# Impact sprinkler on a lawn spike

**Who needs it and why**
- Home gardeners who water lawns and beds from a hose, and move the sprinkler several times a day.
- They want one that lasts for years and can be repaired. It is a middle-priced product.

**Water**
- Supply of 1.7 to 4.1 bar, often with grit and scale.
- At most 25 L/min at 3.4 bar.
- Throws at least 10 m at 3.4 bar.
- Waters a full circle, or any part circle from 45 to 330 degrees, set by hand.
- Throw and spray can be softened by hand while it runs.
- A blocked outlet can be cleared in the garden with a common spanner.

**Connections**
- Hose inlet: swivelling female 3/4-11.5 NH.
- A male 3/4-11.5 NH outlet feeds a second sprinkler, and can be closed.
- The head unscrews from its spike and fits any 1/2-14 NPT riser.

**Standing in the ground**
- Pushed in by foot: 800 N without lasting bend.
- At least 150 mm enters the soil.
- A 200 N pull on the hose must not turn it round.
- Water leaves at least 100 mm above the soil, clear of the grass.

**Size, mass and life**
- At most 420 mm tall and 1 kg.
- Five seasons of 100 hours, outdoors in sun and wet.

**Volume and making**
- 100,000 a year.
- Our plant and regular suppliers cover forging, casting, moulding, extrusion, machining, presswork, wire forming, welding, plating and painting. Catalogue parts are welcome.

---

## What the water, the foot and the hose ask

- A jet pushes with 2 × pressure × area. For a 4 mm jet (12.6 mm²) that is 4.3 N at 1.7 bar and 10.3 N at 4.1 bar. This small force must drive everything.
- At about nine blows a second, 500 hours means some 16 million blows.
- The spike sees 800 N from a foot and 200 N from a dragged hose.

## Design decisions

**1. A 4 mm nozzle, 23 degrees up.** At 3.4 bar water leaves at 26 m/s at most, so 12.6 mm² passes up to 19.7 L/min. A 5 mm bore would pass 31 and break the limit. The bore converges from 5.6 mm. The nozzle is a separate screwed piece with an 11.1 mm (7/16 inch) hexagon, so it comes out for cleaning.

**2. Two prongs and a step.** A hose dragged sideways at the nut's mouth, 39.5 mm from the column's axis, twists the spike with 200 × 39.5 = 7.9 N·m. A single round prong resists that only by soil friction. A second prong 82.5 mm away needs just 96 N of soil pressure. The long prong goes 195 mm deep and the short one 75 mm.

The step joins them over a 2.5 mm web, 46 mm deep at mid-span. With both prongs bearing, 800 N in the middle gives 800 × 82.5 / 4 = 16.5 N·m, or about 19 MPa in the web alone.

**3. A tee on the column.** Hose inlet and outlet lie in one line, 56 mm above the soil, with the head's socket on top. A turned ferrule holds the swivel nut. Its narrowest passage is a 12 mm hexagon (125 mm²), which also takes the assembly key. Two sprinklers at 20 L/min each run through it at 5.3 m/s, a velocity head of only 0.14 bar.

**4. One stack of washers seals, bears and brakes.** The head must turn under blows, yet stand still while the arm spring pulls on it. A ball bearing turns too freely and would need both a seal and a brake. Instead, water lifts the spindle and squeezes a rubber and a PET washer against the sleeve.

At 1.7 bar the force is 0.17 × 238 mm² + 26 N from a spring = 66 N. At 7.5 mm mean radius and a friction of about 0.25, that holds some 125 N·mm. The arm spring never pulls with more than 63. The small spring keeps the stack shut when the tap is off.

**5. A long arm with vane and spoon.** The vane steers the jet through a 4.5 mm window onto the spoon, which throws it 50 degrees aside. The sideways push is 10.3 × sin 50° = 8 N at 4.1 bar, about 60 mm from the pivot. The spring returns the arm, the vane pulls itself into the jet, and a hammer strikes the body's front leg.

The arm runs on a 3.75 mm pin in a 4 mm bore, loose enough for grit to wash out. A 24.4 mm long hub limits the resulting tilt to about 0.6 mm at the spoon.

**6. Reversal by an over-centre snap.** In part-circle use a latch must block the arm's swing, so that it knocks the head backward. A wire that moved the latch directly could leave it half in, grazed by the arm. So the wire turns a lever through 28 degrees, and a spring between lever and latch passes centre and throws the latch 14 degrees. Both turn on one pin, and forks on both meet the round stem to end their travel.

**7. Wire stops set the arc.** Two sprung coils grip the sleeve's neck and slide round by hand. Their ears widen outward, to push the trip wire nearly square from either side. Swinging the wire up gives a full circle.

**8. Two hand controls.** A flap tips into the jet to shorten the throw. A pointed screw enters it from the side to break it up. A wave washer holds the flap and a spring the screw.

**9. A one-piece body.** A turned stem with a strip bridge would put a joint in the path of every blow. One brass casting carries waterway, pivot, anvil and trip pin. Its legs stand 24 degrees off the jet, so the arm swings between them.

## How each family is made

- **Spike:** zinc die casting, parted in the web's plane, with slides for socket, tread and outlet thread; then tapped and powder coated. It needs draft and even walls.
- **Arm:** die casting in ZA-8, a stronger zinc alloy, reamed, copper plated and lacquered. Vane and spoon must not overlap along the pull.
- **Body:** sand-cast brass, parted through both legs. Milled seats carry 1.5 mm of stock.
- **Sleeve, spindle, nozzle:** turned from brass hexagon bar, which leaves the spanner flats.
- **Nut, ferrule, bush:** turned from round brass bar; the bush is a ductile grade, because its tail is flared.
- **Grip:** TPE moulded over the nut.
- **Latch, lever, flap:** 304 stainless strip from progressive dies, with inside bends of 1.5 thicknesses. Latch and lever need a cold-rolled temper, as annealed strip is too soft for them.
- **Bracket:** blanked flat from hard 301 strip.
- **Springs, stops, trip wire:** 301 spring wire, coiled or bent.
- **Pins, wire rivet, diffuser screw:** cold headed 304. The spacer is sawn from tube.
- **Seal, wear and thrust washers:** cut from sheet.

**Bought:** outlet cap, hose washers, nylon arm washer, wave washers and bracket rivet.

## Order of assembly

1. On the spindle, stack seal washer, wear washer, sleeve, both arc stops, bearing spring and thrust washer.
2. Join flap, wave washer and bush to the bracket by flaring the bush; add the diffuser spring and screw.
3. Rivet the trip wire to its lever.
4. Screw the nozzle into the body. Feed the arm and its spring through the bridge, add the washer and press in the pivot pin. Bend the spring's upper end into its groove.
5. Rivet the bracket to the front leg.
6. Hang latch, spacer, trip spring and lever on the trip pin, and press it in.
7. Screw the spindle into the body with thread locker.
8. Put the nut on the spike and screw the ferrule through it with locker. Add the washers and cap.
9. Tape the head's thread, screw it into the socket and test it wet.

## Check against the brief

- **Flow:** met, at most 19.7 L/min at 3.4 bar, against 25.
- **Throw of 10 m:** to be tested.
- **Supply range:** to be tested. At 1.7 bar the arm is expected to swing only about 40 degrees. Wear of the washer stack in gritty water is to be tested too.
- **Arc:** missed at the wide end. The stops' ears meet at about 320 degrees, not 330. The narrow end should reach about 30, to be tested. Full circle is met. The ears must be narrower; their width is to be worked out. They will be harder to grip and will widen less, so their push on the trip wire is to be tested.
- **Softening by hand:** provided by flap and screw; their effect is to be tested.
- **Clearing the outlet:** met, with a 7/16 inch spanner.
- **Hose inlet:** met. Diameter and pitch are standard, and so is the nut's depth of 13.5 mm, which lets a hose seal on about three turns. A nut 11.4 mm deep would leave it only two.
- **Hose outlet:** met, a male thread 26.8 mm across, 2.209 mm in pitch and 14.3 mm long, closed by a cap.
- **1/2-14 NPT head:** thread met. The spindle's flange, 17.5 mm across, reaches 19.8 mm below the rim, so another riser must be clear to that depth; to be tested on common ones. Not any riser fits, then: shallow ones need an adapter with a socket clear to 21 mm, like the spike's, packed with the head at extra cost.
- **Foot load:** to be tested. With both prongs bearing, 19 MPa is far below die-cast zinc's yield of some 210. With only the long prong in the soil, 800 N in the middle of the step tips the spike with 800 × 41 = 33 N·m. Pushed in 60 mm, the prong's blade measures 20 mm at the soil's surface, so this would give about 190 MPa, and more when shallower. Soil is expected to give way before it holds that much; if the test leaves a lasting bend, the long prong must be made stiffer.
- **Depth in soil:** met, 195 mm against 150.
- **Hose pull:** 96 N at the short prong; the soil's hold is to be tested.
- **Outlet height:** met, 128 mm above the soil against 100.
- **Height:** met, 364 mm against 420.
- **Mass:** about 790 g estimated, to be weighed.
- **Life:** to be tested. The zinc arm is the weak spot, with an estimated 66 MPa in each blow at 4.1 bar. Common die-casting zinc has a fatigue strength of only some 48 to 57 MPa, so the arm is cast in ZA-8, which has about 103. Sun and wet are open: grip and cap need UV-stable grades, still to be specified, and chipped paint and plating must be tested for corrosion.
- **Repair:** partly met. Nozzle, hose washers and bearing washers can be changed; the arm, levers and flap are held by pressed pins or rivets. Both pins and the bracket must be screwed on instead, at the cost of tapping and locker. Threads that bear the blows, and a driver's way past the arm to the bracket, are to be worked out. The arm spring's end is bent over in the body, so a new arm needs a new spring too.
- **Middle price and volume:** not costed. Cost and capacity at 100,000 a year are to be worked out before release.

## To be done next

The model below has none of these three changes yet: ears, fastenings and adapter.

1. Redraw ears and fastenings; release waits for both.
2. Tread the spike in with 800 N and run the arm for 500 hours at 4.1 bar, also before release.
3. Find the riser adapter. It alters no other piece, but is packed with the head, so release waits for it too.

design.py (build123d, millimetres) builds the pieces and their assembly, and ends with product, the parts list, where each made piece names the folder of its shop programs. Its other words: bodies: what moves as one, the first standing still; joins: how the copies of a body hold; joints: a tree, each at 0 in the pose drawn; stops: copies that meet at the end of a range; springs: their two ends; order: each copy with the way it comes from, and how far; show: about six seconds of the product at work; stands: false if it is held, hung or bolted down; mounted: what a wall, door or bench holds; digs: goes into the ground; carries: the load of its use; yearly: how many are made in a year; spec: the ratings, loads, sizes and flows of such a product; turn: leaves its place by turning; lead: screwed in along its way. Part 1 of 2:

FILE: design.py
"""Impact sprinkler: a brass part-circle head on a two-prong step spike."""
from functools import reduce
from math import asin, ceil, cos, degrees, radians, tan

from build123d import *


# Outlines are lists of corners, (x, y) or (x, y, radius); those of round pieces are (radius, z). Rings are (outside, bore, height).

# Standard faces: hose thread 3/4-11.5 NH (GHT, ASME B1.20.7), pipe thread 1/2-14 NPT (ASME B1.20.1)
HOSE_PITCH, MALE_D, MALE_ROOT_D, MALE_L, FEMALE_D, FEMALE_BORE, THREAD_FLAT, HOSE_TURNS = 2.209, 26.8, 24.1, 14.3, 27.3, 24.6, 0.3, 7
PIPE_D, PIPE_TIP_D, PIPE_PITCH, PIPE_TAPER, PIPE_ENTRY = 21.3, 20.7, 1.814, 1 / 16, 13.5  # hand-tight at 8.1, made up three turns more
HOSE_WASHER = (25.8, 16, 3)  # the inlet's is squeezed only once a hose is on
NYLON_M4, WAVE_M3, WAVE_M6, WAVE_GAP = (9, 4.3, 0.8), (7, 3.2, 0.5), (12, 6.4, 0.5), 0.6  # bought; wave washers drawn flat
DRAFT, PRESS, KNURL = 1.5, 0.03, 0.04  # degrees; oversize a side of a plain and of a knurled press fit

# Spike: the hose runs along x, which is also the die's pull; the step points to -y
TEE_Z, TEE_D, SOCKET_Z, SOCKET_D = 251, 27.8, 286.5, 27
COLLAR_X, COLLAR_D, WAIST_X, WAIST_D = -17, 27.4, -13.8, 25.6  # the collar is no wider than the tee
INLET_X, OUTLET_X, TEE_BORE = 21.5, COLLAR_X - MALE_L, 19.4
INLET_D, INLET_PITCH, INLET_THREAD, INLET_DEPTH = 20, 1, 12.7, 14.5  # M20 x 1 for the ferrule
SOCKET_BORE, SOCKET_THREAD, SOCKET_DEPTH, SOCKET_LEAD_D = 19, 17, 21, 22
OUTLET = [(MALE_ROOT_D / 2 - 0.2, OUTLET_X), (MALE_D / 2, OUTLET_X + 1.5), (MALE_D / 2, COLLAR_X)]
HOSE_TUBE = [(COLLAR_D / 2, COLLAR_X), (TEE_D / 2, 0, 100), (TEE_D / 2 - 0.4, INLET_X, 0.5)]
WAIST = [(TEE_D / 2 + 0.5, WAIST_X - 1.5), (TEE_D / 2 + 0.5, WAIST_X), (WAIST_D / 2, WAIST_X - 0.4, 0.3), (WAIST_D / 2, WAIST_X - 1.1, 0.3)]
SOCKET = [(TEE_D / 2 - 0.2, TEE_Z), (SOCKET_D / 2, SOCKET_Z, 0.8)]
STEP_Z, STEP_T, STEP_END, HALF_W, WEB_T = 197.8, 3, -106, 10, 2.5
LONG_Y, SHORT_Y, BACK_Y, SHORT_Z, CORE_D = -13, -95.5, 14, 120, 5.6
TREAD_Y, TREAD_ROWS, TREAD_PITCH, TREAD_ANGLE, TREAD_W, TREAD_H = -42, 5, 18, 29, 3, 0.8
WEB = [(-17.6, 16), (-8.8, 16), (4.6, 183), (12.7, 189), (12.2, 243), (-12.2, 243), (LONG_Y, 196),
       (-103, 196), (-103, 152, 20), (-98.8, 134), (-92.2, 134), (-87.5, 161, 2), (-40.8, 143.5, 4)]
BACK_FLANGE = [(13.2, 249), (10.7, 249), (11.5, 189.7, 2), (-0.5, 181, 20), (-5, 174.5, 0.8), (LONG_Y, 174.5), (LONG_Y, 172),
               (-3.6, 172, 1), (1.5, 179, 18), (BACK_Y, 188.4, 2), (BACK_Y, 215)]
LONG_RIB = [(LONG_Y, 16, 3.2), (LONG_Y, 170, HALF_W), (LONG_Y, 200, HALF_W), (-12, 249, HALF_W)]  # y, z, half width
SHORT_RIB = [(SHORT_Y, 134, 4), (SHORT_Y, 170, HALF_W), (SHORT_Y, 196, HALF_W)]
MIDDLE_RIB = [(0, 184, 2), (0, 191.5, 9), (0, 241, 9)]
LONG_TIP = [(0, 0), (3.1, 0, 3), (4.1, 17.5, 0.8), (CORE_D / 2, 18)]
SHORT_TIP = [(0, 0), (2.6, 0, 2.9), (5.5, 15.5, 1.2), (CORE_D / 2, 16.5)]
TIP_POCKET = [(SHORT_Y, 121, 0.8), (SHORT_Y + 2.2, 133.5, 1), (SHORT_Y - 2.2, 133.5, 1)]  # cores the thick tip out from behind
SADDLE = [(-12, 240), (12, 240), (12, 248), (-12, 248)]  # fills the wedges under the tee
SPIKE_PADS = [(-20, 190, 5), (-19.5, 142, 5), (-100.3, 188, 3)]  # the ejectors' seats: y, z, diameter

# Inlet swivel and outlet cap, each along its own z
NECK_D, NECK_L, FERRULE_D, FERRULE_TOP, FERRULE_L, FERRULE_BORE = 21.7, 2.5, 24.2, 4.5, 11, 14
FERRULE_KEY, FERRULE_PILOT, FERRULE_MOUTH, FERRULE_RELIEF = 12, 12.3, 6.5, (INLET_D, 18.5, 2)  # driven by a hexagon key
FERRULE = [(INLET_D / 2 - 1, -FERRULE_L), (INLET_D / 2, 1 - FERRULE_L), (INLET_D / 2, 0), (NECK_D / 2, 0), (NECK_D / 2, NECK_L),
           (FERRULE_D / 2, NECK_L), (FERRULE_D / 2, FERRULE_TOP)]
NUT_D, NUT_L, NUT_THREAD, NUT_MOUTH = 31, 17.6, 10, 2  # 13.5 deep from the ferrule's face, as the standard has it
NUT_LIP, NUT_LIP_D, RECESS_D = 2, 22, 27.5
NUT_BORE = [(FEMALE_BORE / 2 + NUT_MOUTH, NUT_L), (FEMALE_BORE / 2, NUT_L - NUT_MOUTH), (FEMALE_BORE / 2, NUT_L - NUT_THREAD),
            (RECESS_D / 2, NUT_L - NUT_THREAD), (RECESS_D / 2, NUT_LIP)]
NUT_X = INLET_X + NECK_L - NUT_LIP - 0.1
GRIP_D, GRIP_END_D, GRIP_L, GRIP_LIP_D, SCALLOP_R, SCALLOP_DEPTH, SCALLOPS = 41, 35.6, 19.6, 28.8, 25, 1.7, 8
CAP_D, CAP_L, CAP_RIB_D, CAP_RIB_L, CAP_RIBS, CAP_RIB_START = 33, 16, 2.6, 12, 8, -7
CAP_SHELL = [(CAP_D / 2 - 0.3, 0, 1), (CAP_D / 2, CAP_RIB_L), (CAP_D / 2 - 0.1, CAP_L, 0.5)]
CAP_RIB = [(CAP_RIB_D / 2 - 0.2, 0.3, 0.6), (CAP_RIB_D / 2, CAP_RIB_L), (CAP_RIB_D / 2 - 0.1, CAP_RIB_L + 1, 0.9)]
CAP_FLOOR, CAP_THREAD, CAP_MOUTH = 2, 10.5, 1.5
CAP_BORE = [(FEMALE_BORE / 2 + CAP_MOUTH, CAP_L), (FEMALE_BORE / 2, CAP_L - CAP_MOUTH), (FEMALE_BORE / 2, CAP_L - CAP_THREAD),
            (RECESS_D / 2, CAP_L - CAP_THREAD), (RECESS_D / 2, CAP_FLOOR)]
CAP_SEAT = CAP_FLOOR + HOSE_WASHER[2] - 0.5  # the outlet's end squeezes the washer

# Bearing: z from the socket's rim
SLEEVE_AF, SLEEVE_CORNERS, SLEEVE_HEX, SLEEVE_NECK, SLEEVE_TOP, SLEEVE_TURN = 22.225, 25.2, 4, 17.6, 13.6, 5
HEX_GAP, PIPE_LEAD, PIPE_RELIEF = 0.5, 2.5, (PIPE_D, 18.4, 1.5)  # the taped 1/2-14 NPT taper seals before the hexagon seats
SLEEVE_BOTTOM, SLEEVE_BORE, POCKET_D, POCKET_Z, POCKET_LEAD_D = -PIPE_ENTRY, 12.5, 15.5, 4.5, 16.3
SLEEVE_NIPPLE = [(PIPE_TIP_D / 2 - 1.5, SLEEVE_BOTTOM), ((PIPE_TIP_D + PIPE_LEAD * PIPE_TAPER) / 2, SLEEVE_BOTTOM + PIPE_LEAD),
                 (PIPE_D / 2, SLEEVE_BOTTOM + (PIPE_D - PIPE_TIP_D) / PIPE_TAPER), (PIPE_D / 2, HEX_GAP),
                 (SLEEVE_AF / 2 - 0.1, HEX_GAP), (SLEEVE_CORNERS / 2, HEX_GAP + 0.4)]
SLEEVE_CROWN = [(SLEEVE_CORNERS / 2, SLEEVE_HEX - 0.7), (SLEEVE_AF / 2 - 0.3, SLEEVE_HEX), (SLEEVE_NECK / 2, SLEEVE_HEX),
                (SLEEVE_NECK / 2, SLEEVE_TOP - 0.3), (SLEEVE_NECK / 2 - 0.3, SLEEVE_TOP)]
SEAL_WASHER, WEAR_WASHER, THRUST_WASHER = (17.4, 12.35, 1.5), (17.4, 12.6, 1), (15.2, 12.6, 1.5)
SEAL_SQUEEZE = 0.2  # of 50 Shore A rubber under the spring and 1.7 bar of water
WEAR_Z = SLEEVE_BOTTOM - WEAR_WASHER[2]
SEAL_Z = WEAR_Z - SEAL_WASHER[2]
SPINDLE_D, SPINDLE_BORE, FLANGE_AF, FLANGE_D, FLANGE_Z, FLANGE_T = 12.35, 8, 15.875, 17.5, SEAL_Z + SEAL_SQUEEZE, 4
BODY_Z, SPINDLE_TOP, SPINDLE_THREAD, FINE_PITCH, SPINDLE_RELIEF = 14, 26.2, 11, 0.75, (11, 10, 1.1)
CONE_Z = BODY_Z + (SPINDLE_D - SPINDLE_THREAD) / 2  # the coned shoulder leads the thrust washer on and seats in the body
SPINDLE = [(FLANGE_D / 2, FLANGE_Z - FLANGE_T), (FLANGE_D / 2, FLANGE_Z), (SPINDLE_D / 2, FLANGE_Z), (SPINDLE_D / 2, BODY_Z),
           (SPINDLE_THREAD / 2, CONE_Z), (SPINDLE_THREAD / 2, SPINDLE_TOP - 0.5), (SPINDLE_THREAD / 2 - 0.5, SPINDLE_TOP)]
THRUST_Z = BODY_Z - THRUST_WASHER[2]
BEARING_SPRING, BEARING_FREE, BEARING_COILS = (15.1, 12.7, THRUST_Z - POCKET_Z), 18, 3  # 26 N as fitted

# Body: z from the socket's rim, the jet along +x. Both legs lie in the bridge plane, which is the casting's parting.
HEAD_TURN, BRIDGE_ANGLE, JET_Z, JET_ANGLE = 25, 24, 29.5, 23
STEM_D, ELBOW_Z, SEAT_Z, BOSS_Z, BOSS_D, ROOF_Z, TOP_Z, TOP_D, LEG_FACE_Y = 19, 22.5, 41, 66.6, 13.5, 70.8, 75, 20, -11.3
STOCK, SEAT_L, ANVIL_Y, ANVIL_Z, ANVIL, SLOT_Y, SLOT_L = 1.5, 16, -5.2, 42, (20, 5, 8), -7, 20
STEM_BORES = [(SPINDLE_THREAD, 27.4), (10.2, 28.6)]  # thread and waterway: diameter, up to z
STEM = [(0, BODY_Z - STOCK - 0.8), (STEM_D / 2, BODY_Z - STOCK), (STEM_D / 2, ELBOW_Z)]
NOZZLE_BOSS = [(6.6, 0), (6.1, 11.5, 0.8)]
CROWN = [(0, BOSS_Z - STOCK), (BOSS_D / 2, BOSS_Z - 0.8), (BOSS_D / 2, ROOF_Z, 0.5), (TOP_D / 2, ROOF_Z + 0.3, 1),
         (TOP_D / 2, TOP_Z - 0.3, 1.5), (0, TOP_Z + 0.5)]
# The elbow's ovals: z, middle along the bridge, half length, half width. It swells to fill the nozzle boss's undercut
ELBOW = [(ELBOW_Z, 0, STEM_D / 2, STEM_D / 2), (25, 0.5, 10, 9.6), (28, 1.6, 11.1, 9.7), (31, 1.8, 11.3, 9.7), (34, 1.4, 10.9, 9.5),
         (37, 0.6, 9.9, 8.7), (39.5, 0.2, 7.9, 7.1), (41.8, 0, 4.4, 4.4)]
# A leg's sections: inner and outer edge (along the bridge, z), thickness away from the arm and toward it
LEG_TOP = [((11, 69.3), (14, 72), 4.2, 2.6), ((9.2, 70.8), (11, 74.4), 4.6, 3.4), ((7, 71.1), (7.8, 74.6), 5.4, 4.8)]
FRONT_LEG = [((1.2, 36.4), (8.4, 28.4), 7.9, 4), ((3.4, 37.1), (10.8, 30.4), 7.7, 3.8), ((6.4, 38.4), (13.6, 34), 7.3, 3.6),
             ((9.7, 40.8), (17.2, 39), 6.8, 3.2), ((11.4, 44.5), (22.2, 44.8), 6.4, 4.4), ((11.4, 49.5), (26.5, 49.5), 6.6, 6),
             ((11.4, 53), (26.9, 53), 6.6, 6), ((11.4, 57.5), (23.8, 57.5), 6.2, 5), ((11.4, 62), (20.6, 62.4), 5.5, 3.8),
             ((11.4, 66.5), (17.2, 67.6), 4.7, 2.6), *LEG_TOP]
REAR_LEG = [((3.5, 37.5), (7, 31), 5.4, 4.6), ((6.5, 38.8), (10.3, 34), 4.8, 3.2), ((10, 41.2), (15.5, 38.6), 4.4, 2.4),
            ((11.4, 45), (20.5, 44), 4.8, 3.2), ((11.4, 51), (20.5, 51), 5, 3.2), ((11.4, 57), (19, 57), 5, 3),
            ((11.4, 62), (17.3, 62.4), 4.6, 2.6), ((11.4, 66.5), (15.7, 67.6), 4.2, 2.4), *LEG_TOP]
PIVOT_SEAT_D, PIVOT_TIP_D, PIVOT_END, PIVOT_FLOOR, PIVOT_SPOT_D, HUB_BORE = 4, 3.5, 37.8, 37.2, 8, 4
PIVOT_D = HUB_BORE - 0.25  # loose enough to flush out grit and scale
PIVOT_PIN = [(PIVOT_TIP_D / 2 - 0.3, PIVOT_END), (PIVOT_TIP_D / 2 + PRESS, PIVOT_END + 0.6), (PIVOT_TIP_D / 2 + PRESS, SEAT_Z + 0.2),
             (PIVOT_D / 2, SEAT_Z + 0.6), (PIVOT_D / 2, BOSS_Z + 0.5), (PIVOT_SEAT_D / 2 + KNURL, BOSS_Z + 0.8),
             (PIVOT_SEAT_D / 2 + KNURL, TOP_Z), (3.7, TOP_Z, 0.4), (3.7, TOP_Z + 1.4, 0.8), (1.9, TOP_Z + 2.4, 4), (0.5, TOP_Z + 2.4)]

# Nozzle: z along the jet from its seat. It is screwed home dry, and an open spanner takes it out for cleaning.
NOZZLE_SEAT, NOZZLE_ROOM, NOZZLE_AF, NOZZLE_CORNERS, NOZZLE_D, NOZZLE_L, NOZZLE_NECK, NOZZLE_TURN = 10.5, 13, 11.112, 12.6, 10.4, 8, 4.5, 10
NOZZLE_THREAD, NOZZLE_END, NOZZLE_INLET, NOZZLE_BORE, NOZZLE_RELIEF = 8, -9.2, 5.6, 4, (8, 7, 1.1)
NOZZLE_PORT = [(NOZZLE_THREAD, 10.4), (7.2, 16)]  # thread and waterway in the body: diameter, depth
NOZZLE = [(NOZZLE_THREAD / 2 - 0.5, NOZZLE_END), (NOZZLE_THREAD / 2, NOZZLE_END + 0.5), (NOZZLE_THREAD / 2, 0), (NOZZLE_D / 2, 0),
          (NOZZLE_D / 2, NOZZLE_NECK), (NOZZLE_CORNERS / 2, NOZZLE_NECK), (NOZZLE_CORNERS / 2, NOZZLE_L - 0.5), (NOZZLE_D / 2, NOZZLE_L)]
NOZZLE_CONE = [(NOZZLE_INLET / 2, NOZZLE_END), (NOZZLE_BORE / 2, 2)]

# Arm, in the body's frame
HUB_D, HUB_Z, HUB_TOP, ARM_W, ARM_WEB, SPOON_Z, SPOON_ANGLE, CHANNEL_H, ARM_SWING = 8.5, SEAT_Z + NYLON_M4[2], 66.2, 6, 2, 30, 25, 12.4, 118
ARM_TAIL = [(-45.2, 46.2, 1), (-43.2, 44.2, 1), (-22.5, 44.2, 2), (-19.5, 42, 1), (-19.5, 34.5, 1), (-14, 34.5, 1), (-14, 42.4, 0.5),
            (-1, 42.4, 1), (-1, 51.6, 1), (-14.5, 51.6, 2), (-20.6, 59.8, 2), (-43.2, 59.8, 1), (-45.2, 57.8, 1)]
ARM_BEAM = [(1, 42.4), (5, 42.4), (14, 43.6), (21.5, 46.4, 1), (27.5, 33.6), (66, 51.6, 1), (58.7, 67.3, 1), (39.2, 58.2, 2), (20, 57.8, 3),
            (12, 51.6, 2), (1, 51.6)]
TAIL_POCKET = [(-42.8, 46.4, 1), (-22, 46.4, 2), (-19, 44.2, 2), (-3, 44.2), (-3, 49.8), (-15.6, 49.8, 3), (-21.7, 57.6, 1), (-42.8, 57.6, 1)]
BEAM_POCKET = [(3, 44.2), (13, 45.8), (20.5, 48.6, 0.5), (27.5, 54.5, 0.5), (25, 56.6, 0.5), (21.4, 56.4, 1), (12.6, 49.8), (3, 49.8)]
# On the far side both necks are left full and the beam swells behind the hammer, to bear the blows
BACK_POCKET, BEAM_BACK = [*TAIL_POCKET[:2], *TAIL_POCKET[-2:]], [(33, 4.8, 10), (17, 4.8, 10), (10, ARM_W / 2)]
HUB = [(2.9, HUB_Z), (HUB_D / 2, HUB_Z + 0.4), (HUB_D / 2, HUB_TOP - 0.4), (2.9, HUB_TOP)]
ARM_PADS, NUB_Z, NUB = [(-34.5, 51.6, 5), (-23.5, 52, 4.6), (-6.2, 46.4, 2.4)], (51, 56.5), (3.4, 2.2, 0.8)
HAMMER = [(10.8, 43.6, 0.5), (16.5, 44.6, 0.5), (16.5, 46.4, 0.5), (10.8, 46.4, 0.5)]
# Seen from above, the vane aims the whole jet through a 4.5 wide window onto the spoon, which throws it out 50 degrees aside
VANE_FRONT = [(26.4, -3), (35.5, -2.2), (46.5, 3), (54, 4.2)]
VANE_BACK, VANE_H = [(26, -2.3), (35.5, 0.2, 20), (46, 5)], 10.6
SPOON_FACE = [(45.5, 2), VANE_BACK[-1], (47, 10.4), (61.4, 10.4, 10), (66.6, 4.2)]
SPOON_BACK = [(69.1, 4.2), (69, 4.8), (62.4, 12.6, 12), (47.3, 12)]

# Wire forms, move by move; a BEND has its angle, centre-line radius and, in a coil, its pitch
ARM_WIRE, ARM_COIL_R, ARM_TURNS, ARM_PITCH, HOOK_R, HOOK_Z, HOOK_AT, SPRING_HOLE = 1, 8.4, 8, 2, 2, 48.5, 167, 1.6
ARM_SPRING_END = [("TURN", 90), ("BEND", 90, HOOK_R), ("FEED", 2)]  # bent over once it is through the crown
SPRING_GROOVE_L, SPRING_GROOVE_DEPTH = 4, 1.6  # sinks that end into the crown's top
ARM_SPRING = [("FEED", 4.7), ("BEND", 180, HOOK_R), ("FEED", 3.7), ("TURN", -90), ("BEND", 360 * ARM_TURNS, ARM_COIL_R, -ARM_PITCH),
              ("TURN", -90), ("BEND", 90, HOOK_R), ("FEED", 2), *ARM_SPRING_END]  # one pitch from end to end
STOP_WIRE, STOP_PITCH, STOP_Z, STOP_AT = 1.5, 1.56, (12.5, 4.75), (151, 12)
STOP_R, STOP_GAP, STOP_SWING = (SLEEVE_NECK + STOP_WIRE) / 2, 84.5, 236.9
EAR_R, EAR_L, EAR_TIP, EAR_BEND, EAR_TILT, EAR_LEAN = 2.4, 6.4, 1.2, 108, 20, 12
EAR_LEAD = round(degrees(asin(EAR_R / (EAR_R + STOP_R))))
# An ear widens outward, so that either flank pushes the trip wire square to its lever
EAR = [("FEED", EAR_L), ("BEND", EAR_BEND, EAR_R), ("FEED", EAR_TIP), ("BEND", EAR_BEND, EAR_R), ("FEED", EAR_L)]
ARC_STOP = [*EAR, ("TURN", 180 + EAR_TILT), ("BEND", 90 - EAR_LEAD + EAR_LEAN, EAR_R), ("TURN", 180),
            ("BEND", 720 - 2 * EAR_LEAD, STOP_R, -STOP_PITCH),
            ("TURN", 180), ("BEND", 90 - EAR_LEAD - EAR_LEAN, EAR_R), ("TURN", EAR_TILT), *EAR]
TRIP_WIRE_D, EYE_R, EYE_START, LOOP_R, LOOP_L, LOOP_TWIST = 1.4, 2.3, 95, 2.2, 14, 30
TRIP_WIRE = [("BEND", 100, EYE_R), ("BEND", 180, EYE_R), ("FEED", 5.9), ("TURN", 180), ("BEND", 63, 4), ("FEED", 5.3), ("BEND", 37, LOOP_R),
             ("FEED", LOOP_L), ("TURN", 180 + LOOP_TWIST), ("BEND", 190, LOOP_R), ("FEED", LOOP_L), ("TURN", 180), ("BEND", 40, LOOP_R),
             ("FEED", 3.9), ("TURN", 180), ("BEND", 38, LOOP_R), ("FEED", 3)]
# The trip spring's ends pivot in their holes; they are squeezed 2.7 together as fitted and 4.2 at dead centre
SNAP_WIRE, SNAP_AT, SNAP_TURN = 0.7, (7.45, 3.25, -6), 55.5
TRIP_SPRING = [("FEED", 6.5), ("BEND", 90, 1.1), ("TURN", -90), ("FEED", 8), ("BEND", 1253, 2, -0.75), ("FEED", 8.7), ("TURN", -90),
               ("BEND", 90, 1.1), ("FEED", 3)]
ARM_PRELOAD, STOP_PRELOAD, SNAP_PRELOAD = -45, 32, -17  # how much further each coil is wound when free

# Reverser: z along the leaning trip pin from the face of its boss, x toward the stem
TRIP_X, TRIP_Z, TRIP_LEAN, TRIP_BOSS_D, TRIP_BOSS_H, TRIP_HOLE = -23, 40, 8, 8.6, 20.5, 5
TRIP_BOSS = [(0, -STOCK), (TRIP_BOSS_D / 2, -1), (TRIP_BOSS_D / 2, TRIP_BOSS_H - 0.5, 2), (0, TRIP_BOSS_H)]

TRIP_PIN_D, TRIP_SEAT_D, TRIP_SEAT_L, TRIP_SEAT_DEPTH, TRIP_SPOT_D = TRIP_HOLE - 0.3, 4, 9, 10, 11
LATCH_Z, LEVER_Z, PIN_HEAD_Z, LATCH_SWING, LEVER_SWING, WIRE_SWING = -14, -18, -28, 14, 28, 125
TRIP_PIN = [(1.5, PIN_HEAD_Z - 1.8), (4, PIN_HEAD_Z - 1.5, 0.8), (4, PIN_HEAD_Z, 0.3), (TRIP_PIN_D / 2, PIN_HEAD_Z),
            (TRIP_PIN_D / 2, 0), (TRIP_SEAT_D / 2 + KNURL, 0), (TRIP_SEAT_D / 2 + KNURL, TRIP_SEAT_L - 0.6),
            (TRIP_SEAT_D / 2 - 0.3, TRIP_SEAT_L)]
SPACER = (6.35, 5.35, 3.3)  # leaves the stack 0.8 of end play

# BEND_R is the inside radius in thicknesses. Holes are (x, y, diameter). A flange's outline is drawn over its bent edge.
# A fold names the flat that it hangs on (0 is the base), that flat's edge, the angle up or down, the flange and its holes.
THICK, THIN, BEND_R = 1.21, 0.91, 1.5
LATCH_FLOOR = [(-6.8, 5), (-6.8, -5), (-1, -5, 8), (7.2, -18.1), (30.2, -23.1), (30.5, -21.7, 1), (26.5, -16.4, 2), (12, -12.85, 8),
               (15.2, 9.5, 8), (27, 9.5, 1), (27, 13.5, 1.5), (13, 13.5, 6), (2, 5, 4)]  # its fork meets the stem both ways
LATCH_BACK, LATCH_TOP = [(10, 7.9), (0, 7.9)], [(10, 11.7, 4.9), (0, 11.7, 4.9)]
LATCH_WALL = [(23.5, 0.9, 0.8), (5.6, 4.4, 1.2), (5.6, 7.4, 1.2), (7.4, 7.4), (7.4, 14.4), (-6.3, 14, 1)]
LATCH_TONGUE, LATCH_HOLES = [(9.6, 14.2, 0.6), (3.4, 14.2, 0.6)], [(0, 0, TRIP_HOLE), (10.8, 2.9, 1.5)]
LATCH_FOLDS = [(0, 0, 90, LATCH_BACK, [(5, 3.95, 3.8)]), (1, 2, 90, LATCH_TOP, [(5, 6.8, TRIP_HOLE)]), (0, 3, 90, LATCH_WALL, []),
               (3, 5, 13, LATCH_TONGUE, [])]  # the tongue catches the arm 20 degrees out, well after the vane has left the jet
LEVER_PLATE = [(-4.4, 4.3), (-4.4, -4.3), (-1.3, -4.3, 0.5), (-0.1, -6), (6.9, -0.9), (8.3, 0.1, 0.6), (12.6, -7, 5), (12.6, -11.2, 3),
               (17.1, -15.9, 1), (19, -13.9, 1), (14.8, -9, 5), (14.8, 9, 5), (19, 13.9, 1), (17.1, 15.9, 1),
               (5, 4.3, 4)]
LEVER_BACK, LEVER_FOOT = [(8.6, 5.4), (0, 5.4)], [(8.6, 8.5, 4.2), (0, 8.5, 4.2)]
LEVER_LIP = [(9.7, 0, 0.5), (9.7, -2.7, 1.8), (15.4, -2.7, 1.4), (15.4, -1), (15.4, 2), (15.4, 4.5, 2), (9, 4.5, 3), (6, 2.8, 3),
             (0, 2.4, 1)]  # carries the wire's riveted eye and the tab that stops it
LIP_FOLD = -100  # leans the wire in under the lever's middle, where the stops push square to it both ways
LEVER_TAB, LEVER_HOLES, EYE_HOLE = [(3, 1.1, 0.5), (0, 1.1, 0.5)], [(0, 0, TRIP_HOLE), (7.6, 3.1, 1.2)], (12.6, 0.5, 2.3)
LEVER_FOLDS = [(0, 0, -90, LEVER_BACK, []), (1, 2, -90, LEVER_FOOT, [(4.3, 4.4, TRIP_HOLE)]), (0, 3, LIP_FOLD, LEVER_LIP, [EYE_HOLE]),
               (3, 5, 90, LEVER_TAB, [])]
RIVET_TAIL_D, RIVET_SHOULDER_D, RIVET_GRIP, RIVET_SET = 2.2, 3.1, TRIP_WIRE_D + WAVE_GAP, (3.3, 1)
WIRE_RIVET = [(RIVET_TAIL_D / 2, -THIN), (RIVET_TAIL_D / 2, 0), (RIVET_SHOULDER_D / 2, 0), (RIVET_SHOULDER_D / 2, RIVET_GRIP),
              (2.8, RIVET_GRIP, 0.2), (2.8, RIVET_GRIP + 1.6, 1.3), (0.5, RIVET_GRIP + 1.6)]

# Deflector: z outward from the floor of the slot in the front leg, on an axis that crosses the jet
BUSH_AT, BRACKET_ANGLE, BRACKET_W, FLAP_ANGLE, FLAP_DOWN, FLAP_UP = 49, -6, 11.6, 22, -26.5, 75.5
BRACKET_RIVET_X, BRACKET_RIVET_D, BRACKET_RIVET_GRIP = -27.2, 3.5, 5.5
BRACKET_NOSE = [(3, -BRACKET_W / 2, 5.8), (15, 9.5, 1.5), (8.6, 9.9, 1.5), (4, BRACKET_W / 2, 3)]  # stops the flap
BRACKET = [(-32.5, BRACKET_W / 2, 1), (-32.5, -BRACKET_W / 2, 1), *BRACKET_NOSE]
BRACKET_HOLES, SLOT_W = [(0, 0, 5), (BRACKET_RIVET_X, 0, 3.6)], BRACKET_W + 0.2
FLAP_SIDE = [(4.6, -6.8, 6), (24.2, 8.8, 1), (24.2, 10.4), (7.5, 10.4), (7.5, 9, 2), (5.3, 6.8, 2), (-6.8, 6.8, 6.7), (-6.8, -6.8, 6.7)]
FLAP_ROOF = [(14.7, 8.5, 1.5), (4, 8.5, 1.5), (4, 2, 1), (0, 2, 0.5)]  # notched to clear the arm when it is flipped back
FLAP_HOLES, FLAP_FOLDS = [(0, 0, 6.4)], [(0, 2, -90, FLAP_ROOF, [])]
BUSH_D, BUSH_TOP = 9.7, 3.1
BUSH_TAIL_D, BUSH_SHOULDER_D, BUSH_GRIP, BUSH_FLARE, BUSH_MOUTH = 4.9, 6.2, THIN + WAVE_GAP, (6.4, 0.6), (3.6, 0.8)
PIVOT_BUSH = [(BUSH_TAIL_D / 2, -THICK), (BUSH_TAIL_D / 2, 0), (BUSH_SHOULDER_D / 2, 0), (BUSH_SHOULDER_D / 2, BUSH_GRIP),
              (BUSH_D / 2, BUSH_GRIP), (BUSH_D / 2, BUSH_TOP - 0.6), (BUSH_D / 2 - 0.6, BUSH_TOP)]
DIFFUSER_D, DIFFUSER_PITCH, DIFFUSER_L, DIFFUSER_NECK, DIFFUSER_TRAVEL = 3, 0.5, 14, 3.6, 4
DIFFUSER = [(0.8, -DIFFUSER_L), (DIFFUSER_D / 2, 1.5 - DIFFUSER_L), (DIFFUSER_D / 2, -DIFFUSER_NECK), (2.1, -DIFFUSER_NECK), (2.1, 0),
            (3.2, 0, 0.3), (3.2, 2.6, 0.5), (0.5, 2.6)]
DIFFUSER_SPRING, DIFFUSER_FREE, DIFFUSER_COILS = (5.7, 4.7, DIFFUSER_NECK + DIFFUSER_TRAVEL), 10, 3.5

# Frames within the body
BRIDGE = Rot(0, 0, -BRIDGE_ANGLE)
JET = Pos(0, 0, JET_Z) * Rot(0, 90 - JET_ANGLE, 0)
SPOON = Pos(0, 0, SPOON_Z) * Rot(0, -SPOON_ANGLE, 0)
TRIP = BRIDGE * Pos(TRIP_X, 0, TRIP_Z) * Rot(0, TRIP_LEAN, 0)
DEFLECTOR = Pos((JET * Pos(0, SLOT_Y, BUSH_AT)).position) * Rot(90, 0, BRACKET_ANGLE)
ANCHOR = Rot(0, 0, HOOK_AT) * Pos(ARM_COIL_R, -HOOK_R, TOP_Z)  # the hole for the arm spring's upper end
UPWARD = (Align.CENTER, Align.CENTER, Align.MIN)


def outline(corners):
    with BuildSketch() as sketch:
        Polygon(*[corner[:2] for corner in corners], align=None)
        for x, y, radius in (corner for corner in corners if len(corner) == 3):
            fillet(sketch.vertices().sort_by_distance((x, y))[0], radius)
    return sketch.face()


def circles(places, mode=Mode.ADD):
    for x, y, diameter in places:
        with Locations((x, y)):
            Circle(diameter / 2, mode=mode)


def turned(profile):
    """A round body about z, closed square to the axis at both ends."""
    ends = [(0, z) for radius, z, *_ in (profile[-1], profile[0]) if radius]
    with BuildPart() as body:
        with BuildSketch(Plane.XZ):
            add(outline([*profile, *ends]))
        revolve(axis=Axis.Z)
    return body.part


def ring(outside, bore, height):
    with BuildPart() as body:
        Cylinder(outside / 2, height, align=UPWARD)
        Hole(bore / 2)
    return body.part


def along_hose(x):
    return Pos(x, 0, TEE_Z) * Rot(0, 90, 0)


def hose_groove(root_d, crest_d):
    """One turn of the hose thread's 60 degree groove."""
    root, crest = root_d / 2, root_d / 2 + 0.55 * (crest_d - root_d)
    mouth = THREAD_FLAT / 2 + abs(crest - root) * tan(radians(30))
    with BuildPart() as groove:
        with BuildLine():
            Helix(HOSE_PITCH, HOSE_PITCH, root)
        with BuildSketch(Plane.XZ):
            Polygon((root, THREAD_FLAT / 2), (crest, mouth), (crest, -mouth), (root, -THREAD_FLAT / 2), align=None)
        sweep(is_frenet=True)
    return groove.part


def after(move):
    """Where a move of the bender leaves the wire's end; the wire runs along x and bends toward y."""
    word, size, *bend = move
    if word == "BEND":
        return Pos(0, bend[0], 0) * Rot(0, 0, size) * Pos(0, -bend[0], sum(bend[1:]) * size / 360)
    return Pos(size, 0, 0) if word == "FEED" else Rot(size, 0, 0)


def wire_end(moves):
    return reduce(lambda here, move: here * after(move), moves, Location())


def on_its_coil(moves):
    """Puts the axis of a wire form's coil on z, with the coil starting on +x."""
    first = next(k for k, move in enumerate(moves) if len(move) == 4)
    return (wire_end(moves[:first]) * Pos(0, moves[first][2], 0) * Rot(0, 0, -90)).inverse()


def bent_wire(diameter, moves):
    section, lengths = Face(Wire.make_circle(diameter / 2, Plane.YZ)), []
    for k, (word, size, *bend) in enumerate(moves):
        here = wire_end(moves[:k])
        if word == "FEED":
            lengths.append(here * Solid.extrude(section, (size, 0, 0)))
        elif len(bend) == 1:
            lengths.append(here * Solid.revolve(section, size, Axis((0, bend[0], 0), (0, 0, 1))))
        elif bend:
            (radius, pitch), count = bend, ceil(size / 90)
            helix = Edge.make_helix(abs(pitch), abs(pitch) * size / 360 / count, radius, lefthand=pitch < 0)
            quarter = Solid.sweep(section, Pos(0, radius, 0) * Rot(0, 0, -90) * Rot(180 * (pitch < 0), 0, 0) * helix, is_frenet=True)
            lengths += [here * after(("BEND", n * size / count, *bend)) * quarter for n in range(count)]
    with BuildPart() as wire:
        add(lengths)
    return wire.part


def flats(base, holes, folds, across):
    """The base and each flange as (place, outline, holes, place of its bent edge); across(angle) leads over a bend."""
    found = [(Location(), base, holes, None)]
    for on, edge, angle, flange, flange_holes in folds:
        place, corners, *_ = found[on]
        start, end = Vector(corners[edge + 1][:2]), Vector(corners[edge][:2])
        root = place * Plane(start, end - start, (0, 0, 1)).location
        found.append((root * across(angle), [(0, 0), ((end - start).length, 0), *flange], flange_holes, root))
    return found


def bend_axis(angle, thickness):
    return Pos(0, 0, thickness * (1 + BEND_R if angle > 0 else -BEND_R))


def bent(thickness):
    return lambda angle: bend_axis(angle, thickness) * Rot(angle, 0, 0) * bend_axis(angle, thickness).inverse()


def folded_strip(thickness, base, holes, folds=()):
    layout = flats(base, holes, folds, bent(thickness))
    with BuildPart() as strip:
        for (_, _, angle, *_), (_, corners, _, root) in zip(folds, layout[1:]):
            with BuildSketch(root * Rot(90, 0, 0)):
                Rectangle(corners[1][0], thickness, align=Align.MIN)
            revolve(axis=Axis((root * bend_axis(angle, thickness)).position, root.x_axis.direction * angle), revolution_arc=abs(angle))
        for place, corners, punched, _ in layout:
            with BuildSketch(place):
                add(outline(corners))
                circles(punched, Mode.SUBTRACT)
            extrude(amount=thickness)
    return strip.part


def cross_rib(rows):
    """A drafted rib across the spike's web."""
    with BuildPart() as rib:
        for y, z, half in rows:
            root, tip = WEB_T / 2, WEB_T / 2 - half * tan(radians(DRAFT))
            with BuildSketch(Plane((0, y, z))):
                add(outline([(0, -root), (half, -tip, 0.7), (half, tip, 0.7), (0, root), (-half, tip, 0.7), (-half, -tip, 0.7)]))
        loft(ruled=True)
    return rib.part


def tee_cores():
    """The hose passage and the head's socket as they are cored."""
    inlet, socket = (INLET_D - INLET_PITCH) / 2 - 0.15, SOCKET_BORE / 2 - 0.3
    passage = along_hose(0) * turned([(TEE_BORE / 2, OUTLET_X), (inlet - 0.45, 0), (inlet, INLET_X)])
    return passage, Rot(0, 0, 90) * turned([(socket - 1, TEE_Z), (socket, SOCKET_Z)])


def tee_shape():
    with BuildPart() as outlet:  # its 3/4-11.5 NH thread is cast
        add(turned(OUTLET))
        with Locations([(0, 0, OUTLET_X + turn * HOSE_PITCH) for turn in range(-1, HOSE_TURNS)]):
            add(hose_groove(MALE_ROOT_D, MALE_D), mode=Mode.SUBTRACT)
    with BuildPart() as branches:
        add(along_hose(0) * turned(HOSE_TUBE))
        add(Rot(0, 0, 90) * turned(SOCKET))
        fillet(edges(Select.NEW), 1)
        with BuildSketch(along_hose(0) * Plane.XZ.location):
            add(outline(WAIST))
        revolve(axis=along_hose(0).z_axis, mode=Mode.SUBTRACT)
        add(along_hose(0) * outlet.part)
    return branches.part


def spike_shape():
    with BuildPart() as step:
        with BuildSketch(Plane.YZ):
            with Locations((STEP_END, STEP_Z - STEP_T)):
                Rectangle(LONG_Y - STEP_END, STEP_T, align=Align.MIN)
        extrude(amount=HALF_W + 0.4, both=True, taper=1)
        fillet([edge for edge in step.edges() if edge.center().Y < STEP_END + 1 and abs(edge.center().X) > HALF_W], 3)
        fillet([edge for edge in step.edges() if edge.center().Y < LONG_Y - 1 and abs(edge.center().X) > 1 and abs((edge % 0).Z) < 0.5], 1)
    with BuildPart() as tread:
        for slant in (TREAD_ANGLE, -TREAD_ANGLE):
            with BuildSketch(*[Pos(0, TREAD_Y - row * TREAD_PITCH, STEP_Z) * Rot(90, slant, 0) for row in range(TREAD_ROWS)]):
                Trapezoid(TREAD_W, 2 * TREAD_H, 70)
            extrude(amount=2 * TREAD_PITCH, both=True)
        with Locations((0, (TREAD_Y + STEP_END) / 2 + 2, STEP_Z)):
            Box(2 * HALF_W - 1.6, TREAD_Y - STEP_END, STEP_T, mode=Mode.INTERSECT)
    with BuildPart() as spike:
        with BuildSketch(Plane.YZ):
            add(outline(BACK_FLANGE))
        extrude(amount=HALF_W - 0.2, both=True, taper=DRAFT)
        fillet(faces().filter_by(Plane.YZ).edges(), 0.6)
        with BuildSketch(Plane.YZ):
            add(outline(WEB))
        extrude(amount=WEB_T / 2, both=True, taper=10)
        with BuildSketch(Plane.YZ):
            add(outline(SADDLE))
        extrude(amount=HALF_W - 0.9, both=True, taper=DRAFT)
        with BuildSketch(Plane.YZ):
            circles(SPIKE_PADS)
        extrude(amount=WEB_T / 2 + 0.2)
        add([cross_rib(LONG_RIB), cross_rib(SHORT_RIB), cross_rib(MIDDLE_RIB), step.part, tread.part])
        for y, z, tip in ((LONG_Y, 0, LONG_TIP), (SHORT_Y, SHORT_Z, SHORT_TIP)):
            add(Pos(0, y, z) * Rot(0, 0, 90) * turned([*tip, (CORE_D / 2, STEP_Z - STEP_T / 2 - z, 1)]))
        roots = faces().filter_by(Plane.YZ).filter_by_position(Axis.X, -WEB_T, WEB_T).edges()
        fillet([edge for edge in roots if edge.length > 30 and edge.center().Z > STEP_Z - 2 * STEP_T and abs(edge.center().Y) > WEB_T], 0.6)
        with BuildSketch(Plane.YZ.offset(-0.2)):
            add(outline(TIP_POCKET))
        extrude(amount=-6, taper=-3, mode=Mode.SUBTRACT)
        add(tee_shape())
    return spike.part


def make_spike():
    with BuildPart() as spike:
        add(spike_shape())
        add(tee_cores(), mode=Mode.SUBTRACT)
        # Any 1/2-14 NPT head wedges in the socket, whose thread is straight as in a pipe coupling (NPS, pitch diameter 19.8)
        with Locations((0, 0, SOCKET_Z)):
            CounterSinkHole(PIPE_D / 2, SOCKET_LEAD_D / 2, SOCKET_THREAD, 90)
            Hole(SOCKET_BORE / 2, SOCKET_DEPTH)
        with Locations(along_hose(INLET_X)):
            CounterBoreHole((INLET_D - INLET_PITCH) / 2, INLET_D / 2, INLET_THREAD, INLET_DEPTH)
    return spike.part


def make_ferrule():
    with BuildPart() as ferrule:
        add(turned(FERRULE))
        add(Pos(0, 0, -FERRULE_RELIEF[2]) * ring(*FERRULE_RELIEF), mode=Mode.SUBTRACT)
        with Locations((0, 0, FERRULE_TOP)):
            CounterBoreHole(FERRULE_PILOT / 2, FERRULE_BORE / 2, FERRULE_MOUTH)
        with BuildSketch():
            RegularPolygon(FERRULE_KEY / 2, 6, major_radius=False)
        extrude(amount=-FERRULE_L, mode=Mode.SUBTRACT)
    return ferrule.part


def make_inlet_nut():
    with BuildPart() as nut:
        add(ring(NUT_D, NUT_LIP_D, NUT_L))
        add(turned(NUT_BORE), mode=Mode.SUBTRACT)
        with Locations([(0, 0, NUT_L - turn * HOSE_PITCH) for turn in range(HOSE_TURNS - 1)]):  # 3/4-11.5 NH for the hose
            add(hose_groove(FEMALE_D, FEMALE_BORE), mode=Mode.SUBTRACT)
    return nut.part


def make_nut_grip():
    half = GRIP_L / 2
    with BuildPart() as grip:
        with BuildSketch(Plane.XZ):
            with BuildLine():
                barrel = ThreePointArc((GRIP_END_D / 2, -half), (GRIP_D / 2, 0), (GRIP_END_D / 2, half))
                Polyline(barrel @ 1, (NUT_D / 2, half), (NUT_D / 2, half - NUT_L), (GRIP_LIP_D / 2, half - NUT_L),
                         (GRIP_LIP_D / 2, -half), barrel @ 0)
            make_face()
            fillet(vertices().group_by(Axis.X)[-1], 1)
        revolve(axis=Axis.Z)
        scallop = turned([(SCALLOP_R + 0.2, -GRIP_L), (SCALLOP_R, 0), (SCALLOP_R + 0.2, GRIP_L)])
        with PolarLocations(GRIP_D / 2 - SCALLOP_DEPTH + SCALLOP_R, SCALLOPS, 180 / SCALLOPS):
            add(scallop, mode=Mode.SUBTRACT)
    return grip.part


def make_outlet_cap():
    with BuildPart() as cap:
        add(turned(CAP_SHELL))
        rib = turned(CAP_RIB)
        with PolarLocations(CAP_D / 2 - 0.1, CAP_RIBS, CAP_RIB_START):
            add(rib)
        add(turned(CAP_BORE), mode=Mode.SUBTRACT)
        with Locations([(0, 0, CAP_SEAT + (turn - 0.5) * HOSE_PITCH) for turn in range(HOSE_TURNS)]):  # 3/4-11.5 NH
            add(hose_groove(FEMALE_D, FEMALE_BORE), mode=Mode.SUBTRACT)
    return cap.part


def make_hose_washer():
    return ring(*HOSE_WASHER)

def make_bearing_sleeve():
    with BuildPart() as sleeve:
        with BuildSketch():
            RegularPolygon(SLEEVE_AF / 2, 6, major_radius=False)
        extrude(amount=SLEEVE_TOP, both=True)
        add(turned(SLEEVE_NIPPLE + SLEEVE_CROWN), mode=Mode.INTERSECT)
        add(Pos(0, 0, HEX_GAP - PIPE_RELIEF[2]) * ring(*PIPE_RELIEF), mode=Mode.SUBTRACT)
        with Locations((0, 0, SLEEVE_TOP)):
            Hole(SLEEVE_BORE / 2)
            CounterSinkHole(POCKET_D / 2, POCKET_LEAD_D / 2, SLEEVE_TOP - POCKET_Z, 90)
    return sleeve.part

def make_spindle():
    with BuildPart() as spindle:
        with BuildSketch():
            RegularPolygon(FLANGE_AF / 2, 6, major_radius=False)
        extrude(amount=SPINDLE_TOP, both=True)
        add(turned(SPINDLE), mode=Mode.INTERSECT)
        add(Pos(0, 0, CONE_Z) * ring(*SPINDLE_RELIEF), mode=Mode.SUBTRACT)
        Hole(SPINDLE_BORE / 2)
    return spindle.part


def make_seal_washer():
    return ring(*SEAL_WASHER)


def make_wear_washer():
    return ring(*WEAR_WASHER)


def make_thrust_washer():
    return ring(*THRUST_WASHER)


def make_bearing_spring():
    return ring(*BEARING_SPRING)


def make_arc_stop():
    return bent_wire(STOP_WIRE, ARC_STOP)


def bridge_leg(rows):
    """Each section is skewed, so that its faces run along the jet while its widest line lies on the parting."""
    skew = tan(radians(BRIDGE_ANGLE))
    with BuildPart() as leg:
        for (x0, z0), (x1, z1), away, toward in rows:
            across = Vector(x1 - x0, 0, z1 - z0)
            width = across.length
            heel, toe = min(skew * away, 0.28 * width), width - 0.6
            section = [(0, 0), (heel, -away), (toe, skew * (toe - heel) - away), (width, 0), (0.86 * width, toward),
                       (0.3 * width, toward - 0.2 * width)]
            with BuildSketch(Plane((x0, 0, z0), across, across.cross(Vector(0, 1, 0)))):
                add(outline([(x, y, min(1.1, width / 5)) for x, y in section]))
        loft()
    return leg.part


def body_casting():
    with BuildPart() as stem:
        for z, x, length, width in ELBOW:
            with BuildSketch(Plane((x, 0, z))):
                Ellipse(length, width)
        loft()
        add(turned(STEM))
        add(turned([(ELBOW[-1][2], ELBOW[-1][0]), (0, SEAT_Z + STOCK)]))
    with BuildPart() as body:
        add([BRIDGE * stem.part, BRIDGE * bridge_leg(FRONT_LEG), BRIDGE * Rot(0, 0, 180) * bridge_leg(REAR_LEG)])
        split(bisect_by=Plane.XZ.offset(-LEG_FACE_Y), keep=Keep.BOTTOM)
        add([JET * turned(NOZZLE_BOSS), turned(CROWN), TRIP * turned(TRIP_BOSS)])
    return body.part


def make_body():
    with BuildPart() as body:
        add(body_casting())
        split(bisect_by=Plane.XY.offset(BODY_Z))
        with Locations(Pos(0, 0, BODY_Z) * Rot(180, 0, 0)):
            for diameter, top in STEM_BORES:
                CounterSinkHole(diameter / 2, SPINDLE_D / 2, top - BODY_Z, 90)
        with Locations(JET * Pos(0, 0, NOZZLE_SEAT)):
            Cylinder(NOZZLE_ROOM / 2, 3 * NOZZLE_L, align=UPWARD, mode=Mode.SUBTRACT)
            for diameter, depth in NOZZLE_PORT:
                Hole(diameter / 2, depth)
        with Locations((0, 0, SEAT_Z)):  # seats at both ends of the arm's hub
            Box(SEAT_L, TOP_D, BOSS_Z - SEAT_Z, align=UPWARD, mode=Mode.SUBTRACT)
            Hole(PIVOT_TIP_D / 2, SEAT_Z - PIVOT_FLOOR)
        with Locations((0, 0, TOP_Z)):
            Cylinder(PIVOT_SPOT_D / 2, STOCK, align=UPWARD, mode=Mode.SUBTRACT)
            Hole(PIVOT_SEAT_D / 2, TOP_Z - BOSS_Z)
        with Locations((STEM_D / 2, ANVIL_Y, ANVIL_Z)):  # the anvil that the arm strikes
            Box(*ANVIL, align=Align.MIN, mode=Mode.SUBTRACT)
        with Locations(DEFLECTOR * Pos(BRACKET_RIVET_X, 0, 0) * Rot(180, 0, 0)):  # the slot keeps the bracket from turning
            Box(SLOT_L, SLOT_W, -SLOT_Y, align=UPWARD, mode=Mode.SUBTRACT)
            Hole(BRACKET_HOLES[1][2] / 2, BRACKET_RIVET_GRIP)
        with Locations(TRIP * Rot(180, 0, 0)):
            Cylinder(TRIP_SPOT_D / 2, 2 * STOCK, align=UPWARD, mode=Mode.SUBTRACT)
            Hole(TRIP_SEAT_D / 2, TRIP_SEAT_DEPTH)
        with Locations(ANCHOR):
            Hole(SPRING_HOLE / 2, TOP_Z - BOSS_Z)
        with BuildSketch(ANCHOR * Pos(-SPRING_GROOVE_L / 2, 0, -SPRING_GROOVE_DEPTH)):
            SlotCenterToCenter(SPRING_GROOVE_L, SPRING_HOLE)
        extrude(amount=SPRING_GROOVE_DEPTH + STOCK, mode=Mode.SUBTRACT)
    return body.part


def make_nozzle():
    with BuildPart() as nozzle:
        with BuildSketch():
            RegularPolygon(NOZZLE_AF / 2, 6, major_radius=False)
        extrude(amount=-NOZZLE_END, both=True)
        add(turned(NOZZLE), mode=Mode.INTERSECT)
        add(Pos(0, 0, -NOZZLE_RELIEF[2]) * ring(*NOZZLE_RELIEF), mode=Mode.SUBTRACT)
        add(turned([*NOZZLE_CONE, (NOZZLE_BORE / 2, NOZZLE_L)]), mode=Mode.SUBTRACT)
    return nozzle.part


def arm_channels():
    """The jet's way behind the vane and in front of the spoon, each drafted toward its open side."""
    behind_vane = [*VANE_BACK, SPOON_FACE[2], SPOON_BACK[-1], (VANE_BACK[0][0], SPOON_BACK[-1][1])]
    before_spoon = [*SPOON_FACE, (SPOON_FACE[-1][0], SPOON_FACE[0][1])]
    for corners, draft, height in ((behind_vane, DRAFT, VANE_H), (before_spoon, -DRAFT, CHANNEL_H)):
        middle = SPOON * Pos(0, 0, (height - CHANNEL_H) / 2)
        with BuildPart() as channel:
            with BuildSketch(Plane(middle)):
                add(outline(corners))
            extrude(amount=height)
            split(bisect_by=Plane(middle * Pos(0, ARM_W, height / 2) * Rot(draft, 0, 0)), keep=Keep.BOTTOM)
            mirror(about=Plane(middle))
        yield channel.part


def make_arm():
    half, channels = ARM_W / 2, list(arm_channels())
    with BuildPart() as tail:
        with BuildSketch(Plane.XZ):
            add(outline(ARM_TAIL))
        extrude(amount=half, both=True, taper=DRAFT)
        fillet(faces().filter_by(Plane.XZ).edges(), 0.7)
    with BuildPart() as arm:
        with BuildSketch(Plane.XZ):
            add(outline(ARM_BEAM))
        extrude(amount=14, both=True, taper=DRAFT)
        with BuildSketch(Plane(SPOON)):
            add(outline([(-60, -half), *VANE_FRONT, *SPOON_BACK, *BEAM_BACK, (-60, half)]))
        extrude(amount=60, both=True, mode=Mode.INTERSECT)
        add(tail.part)
        for side, pockets in ((1, [TAIL_POCKET, BEAM_POCKET]), (-1, [BACK_POCKET])):
            with BuildSketch(Plane.XZ.offset(side * ARM_WEB / 2)):
                add([outline(pocket) for pocket in pockets])
            extrude(amount=side * ARM_W, taper=-3, mode=Mode.SUBTRACT)
        fillet(faces().filter_by(Plane.XZ).filter_by_position(Axis.Y, -ARM_WEB, ARM_WEB).edges(), 0.4)
        add(channels, mode=Mode.SUBTRACT)
        add(turned(HUB))
        with BuildSketch(Plane.XZ):
            circles(ARM_PADS)
        extrude(amount=ARM_WEB / 2 + 0.4)
        for z in NUB_Z:  # the upper nub runs through the hub and centres the spring
            with BuildSketch(Plane.XZ * Pos(0, z)):
                RectangleRounded(*NUB)
            extrude(amount=ARM_COIL_R - 1.4, both=z == max(NUB_Z), taper=DRAFT)
        with BuildSketch(Plane.XZ):
            add(outline(HAMMER))
        extrude(amount=-ANVIL_Y, taper=DRAFT)
        with Locations((0, 0, HUB_Z)):
            Hole(HUB_BORE / 2)
        with Locations(Plane.XZ * Pos(ARM_COIL_R / cos(radians(HOOK_AT)), HOOK_Z)):
            Hole(SPRING_HOLE / 2, ARM_W)
    return arm.part


def make_pivot_pin():
    return turned(PIVOT_PIN)


def make_arm_spring():
    return bent_wire(ARM_WIRE, ARM_SPRING)


def make_trip_pin():
    return turned(TRIP_PIN)


def make_latch():
    return folded_strip(THICK, LATCH_FLOOR, LATCH_HOLES, LATCH_FOLDS)


def make_spacer():
    return ring(*SPACER)


def make_trip_lever():
    return folded_strip(THIN, LEVER_PLATE, LEVER_HOLES, LEVER_FOLDS)


def make_trip_spring():
    return bent_wire(SNAP_WIRE, TRIP_SPRING)


def make_trip_wire():
    return bent_wire(TRIP_WIRE_D, TRIP_WIRE)


def make_wire_rivet(tail=RIVET_SET):
    with BuildPart() as rivet:
        add(turned(WIRE_RIVET))
        with BuildSketch(Plane.XY.offset(-THIN)):
            Circle(tail[0] / 2)
        extrude(amount=-tail[1])
    return rivet.part


def make_bracket():
    return folded_strip(THICK, BRACKET, BRACKET_HOLES)


def make_bracket_rivet():
    shank, middle = BRACKET_RIVET_D / 2, -BRACKET_RIVET_GRIP / 2
    with BuildPart() as rivet:
        with BuildSketch(Plane.XZ):
            with BuildLine():
                dome = TangentArc((0, 1.2 * shank), (1.75 * shank, 0), tangent=(1, 0))
                Polyline(dome @ 1, (shank, 0), (shank, middle), (0, middle), dome @ 0)
            make_face()
        revolve(axis=Axis.Z)
        mirror(about=Plane.XY.offset(middle))
    return rivet.part


def make_flap():
    return folded_strip(THIN, FLAP_SIDE, FLAP_HOLES, FLAP_FOLDS)


def make_pivot_bush(tail=BUSH_FLARE):
    with BuildPart() as bush:
        add(turned(PIVOT_BUSH))
        with Locations((0, 0, BUSH_TOP)):
            CounterBoreHole(DIFFUSER_D / 2, BUSH_MOUTH[0] / 2, BUSH_MOUTH[1])
        add(Pos(0, 0, -THICK - tail[1]) * ring(tail[0], BUSH_MOUTH[0], tail[1]))
    return bush.part


def make_diffuser_spring():
    return ring(*DIFFUSER_SPRING)

def make_diffuser_screw():
    return turned(DIFFUSER)


# Frames within the product
HEAD = Pos(0, 0, SOCKET_Z) * Rot(0, 0, HEAD_TURN)
ARM_COIL = HEAD * Pos(0, 0, HOOK_Z + 2 * HOOK_R) * Rot(0, 0, HOOK_AT) * Rot(180, 0, 0) * on_its_coil(ARM_SPRING)
LATCH = HEAD * TRIP * Pos(0, 0, LATCH_Z)
LEVER = HEAD * TRIP * Pos(0, 0, LEVER_Z - THIN) * Rot(0, 0, LEVER_SWING / 2)
SNAP = LEVER * Pos(SNAP_AT) * Rot(0, 0, SNAP_TURN) * Rot(0, -90, 0) * Rot(-90, 0, 0)
EYE = LEVER * flats(LEVER_PLATE, LEVER_HOLES, LEVER_FOLDS, bent(THIN))[3][0] * Pos(*EYE_HOLE[:2], THIN) * Rot(0, 0, 180)
BUSH = HEAD * DEFLECTOR
STEP, BACK_STEP, MEET, REVERSE_AT, TRIP_RATIO, FREE_SWING, CAUGHT_SWING = -6, 3, -28, -42, 1.6, 85, 20
# The arm is fed through the bridge spoon first, square to it
ARM_ENTRY, ARM_PATH = 65, [(-16, 0, 0), (0, -2, 7.8), (-16.6, 0, 0), (-23.8, 0, -11), (-30, 0, 0)]
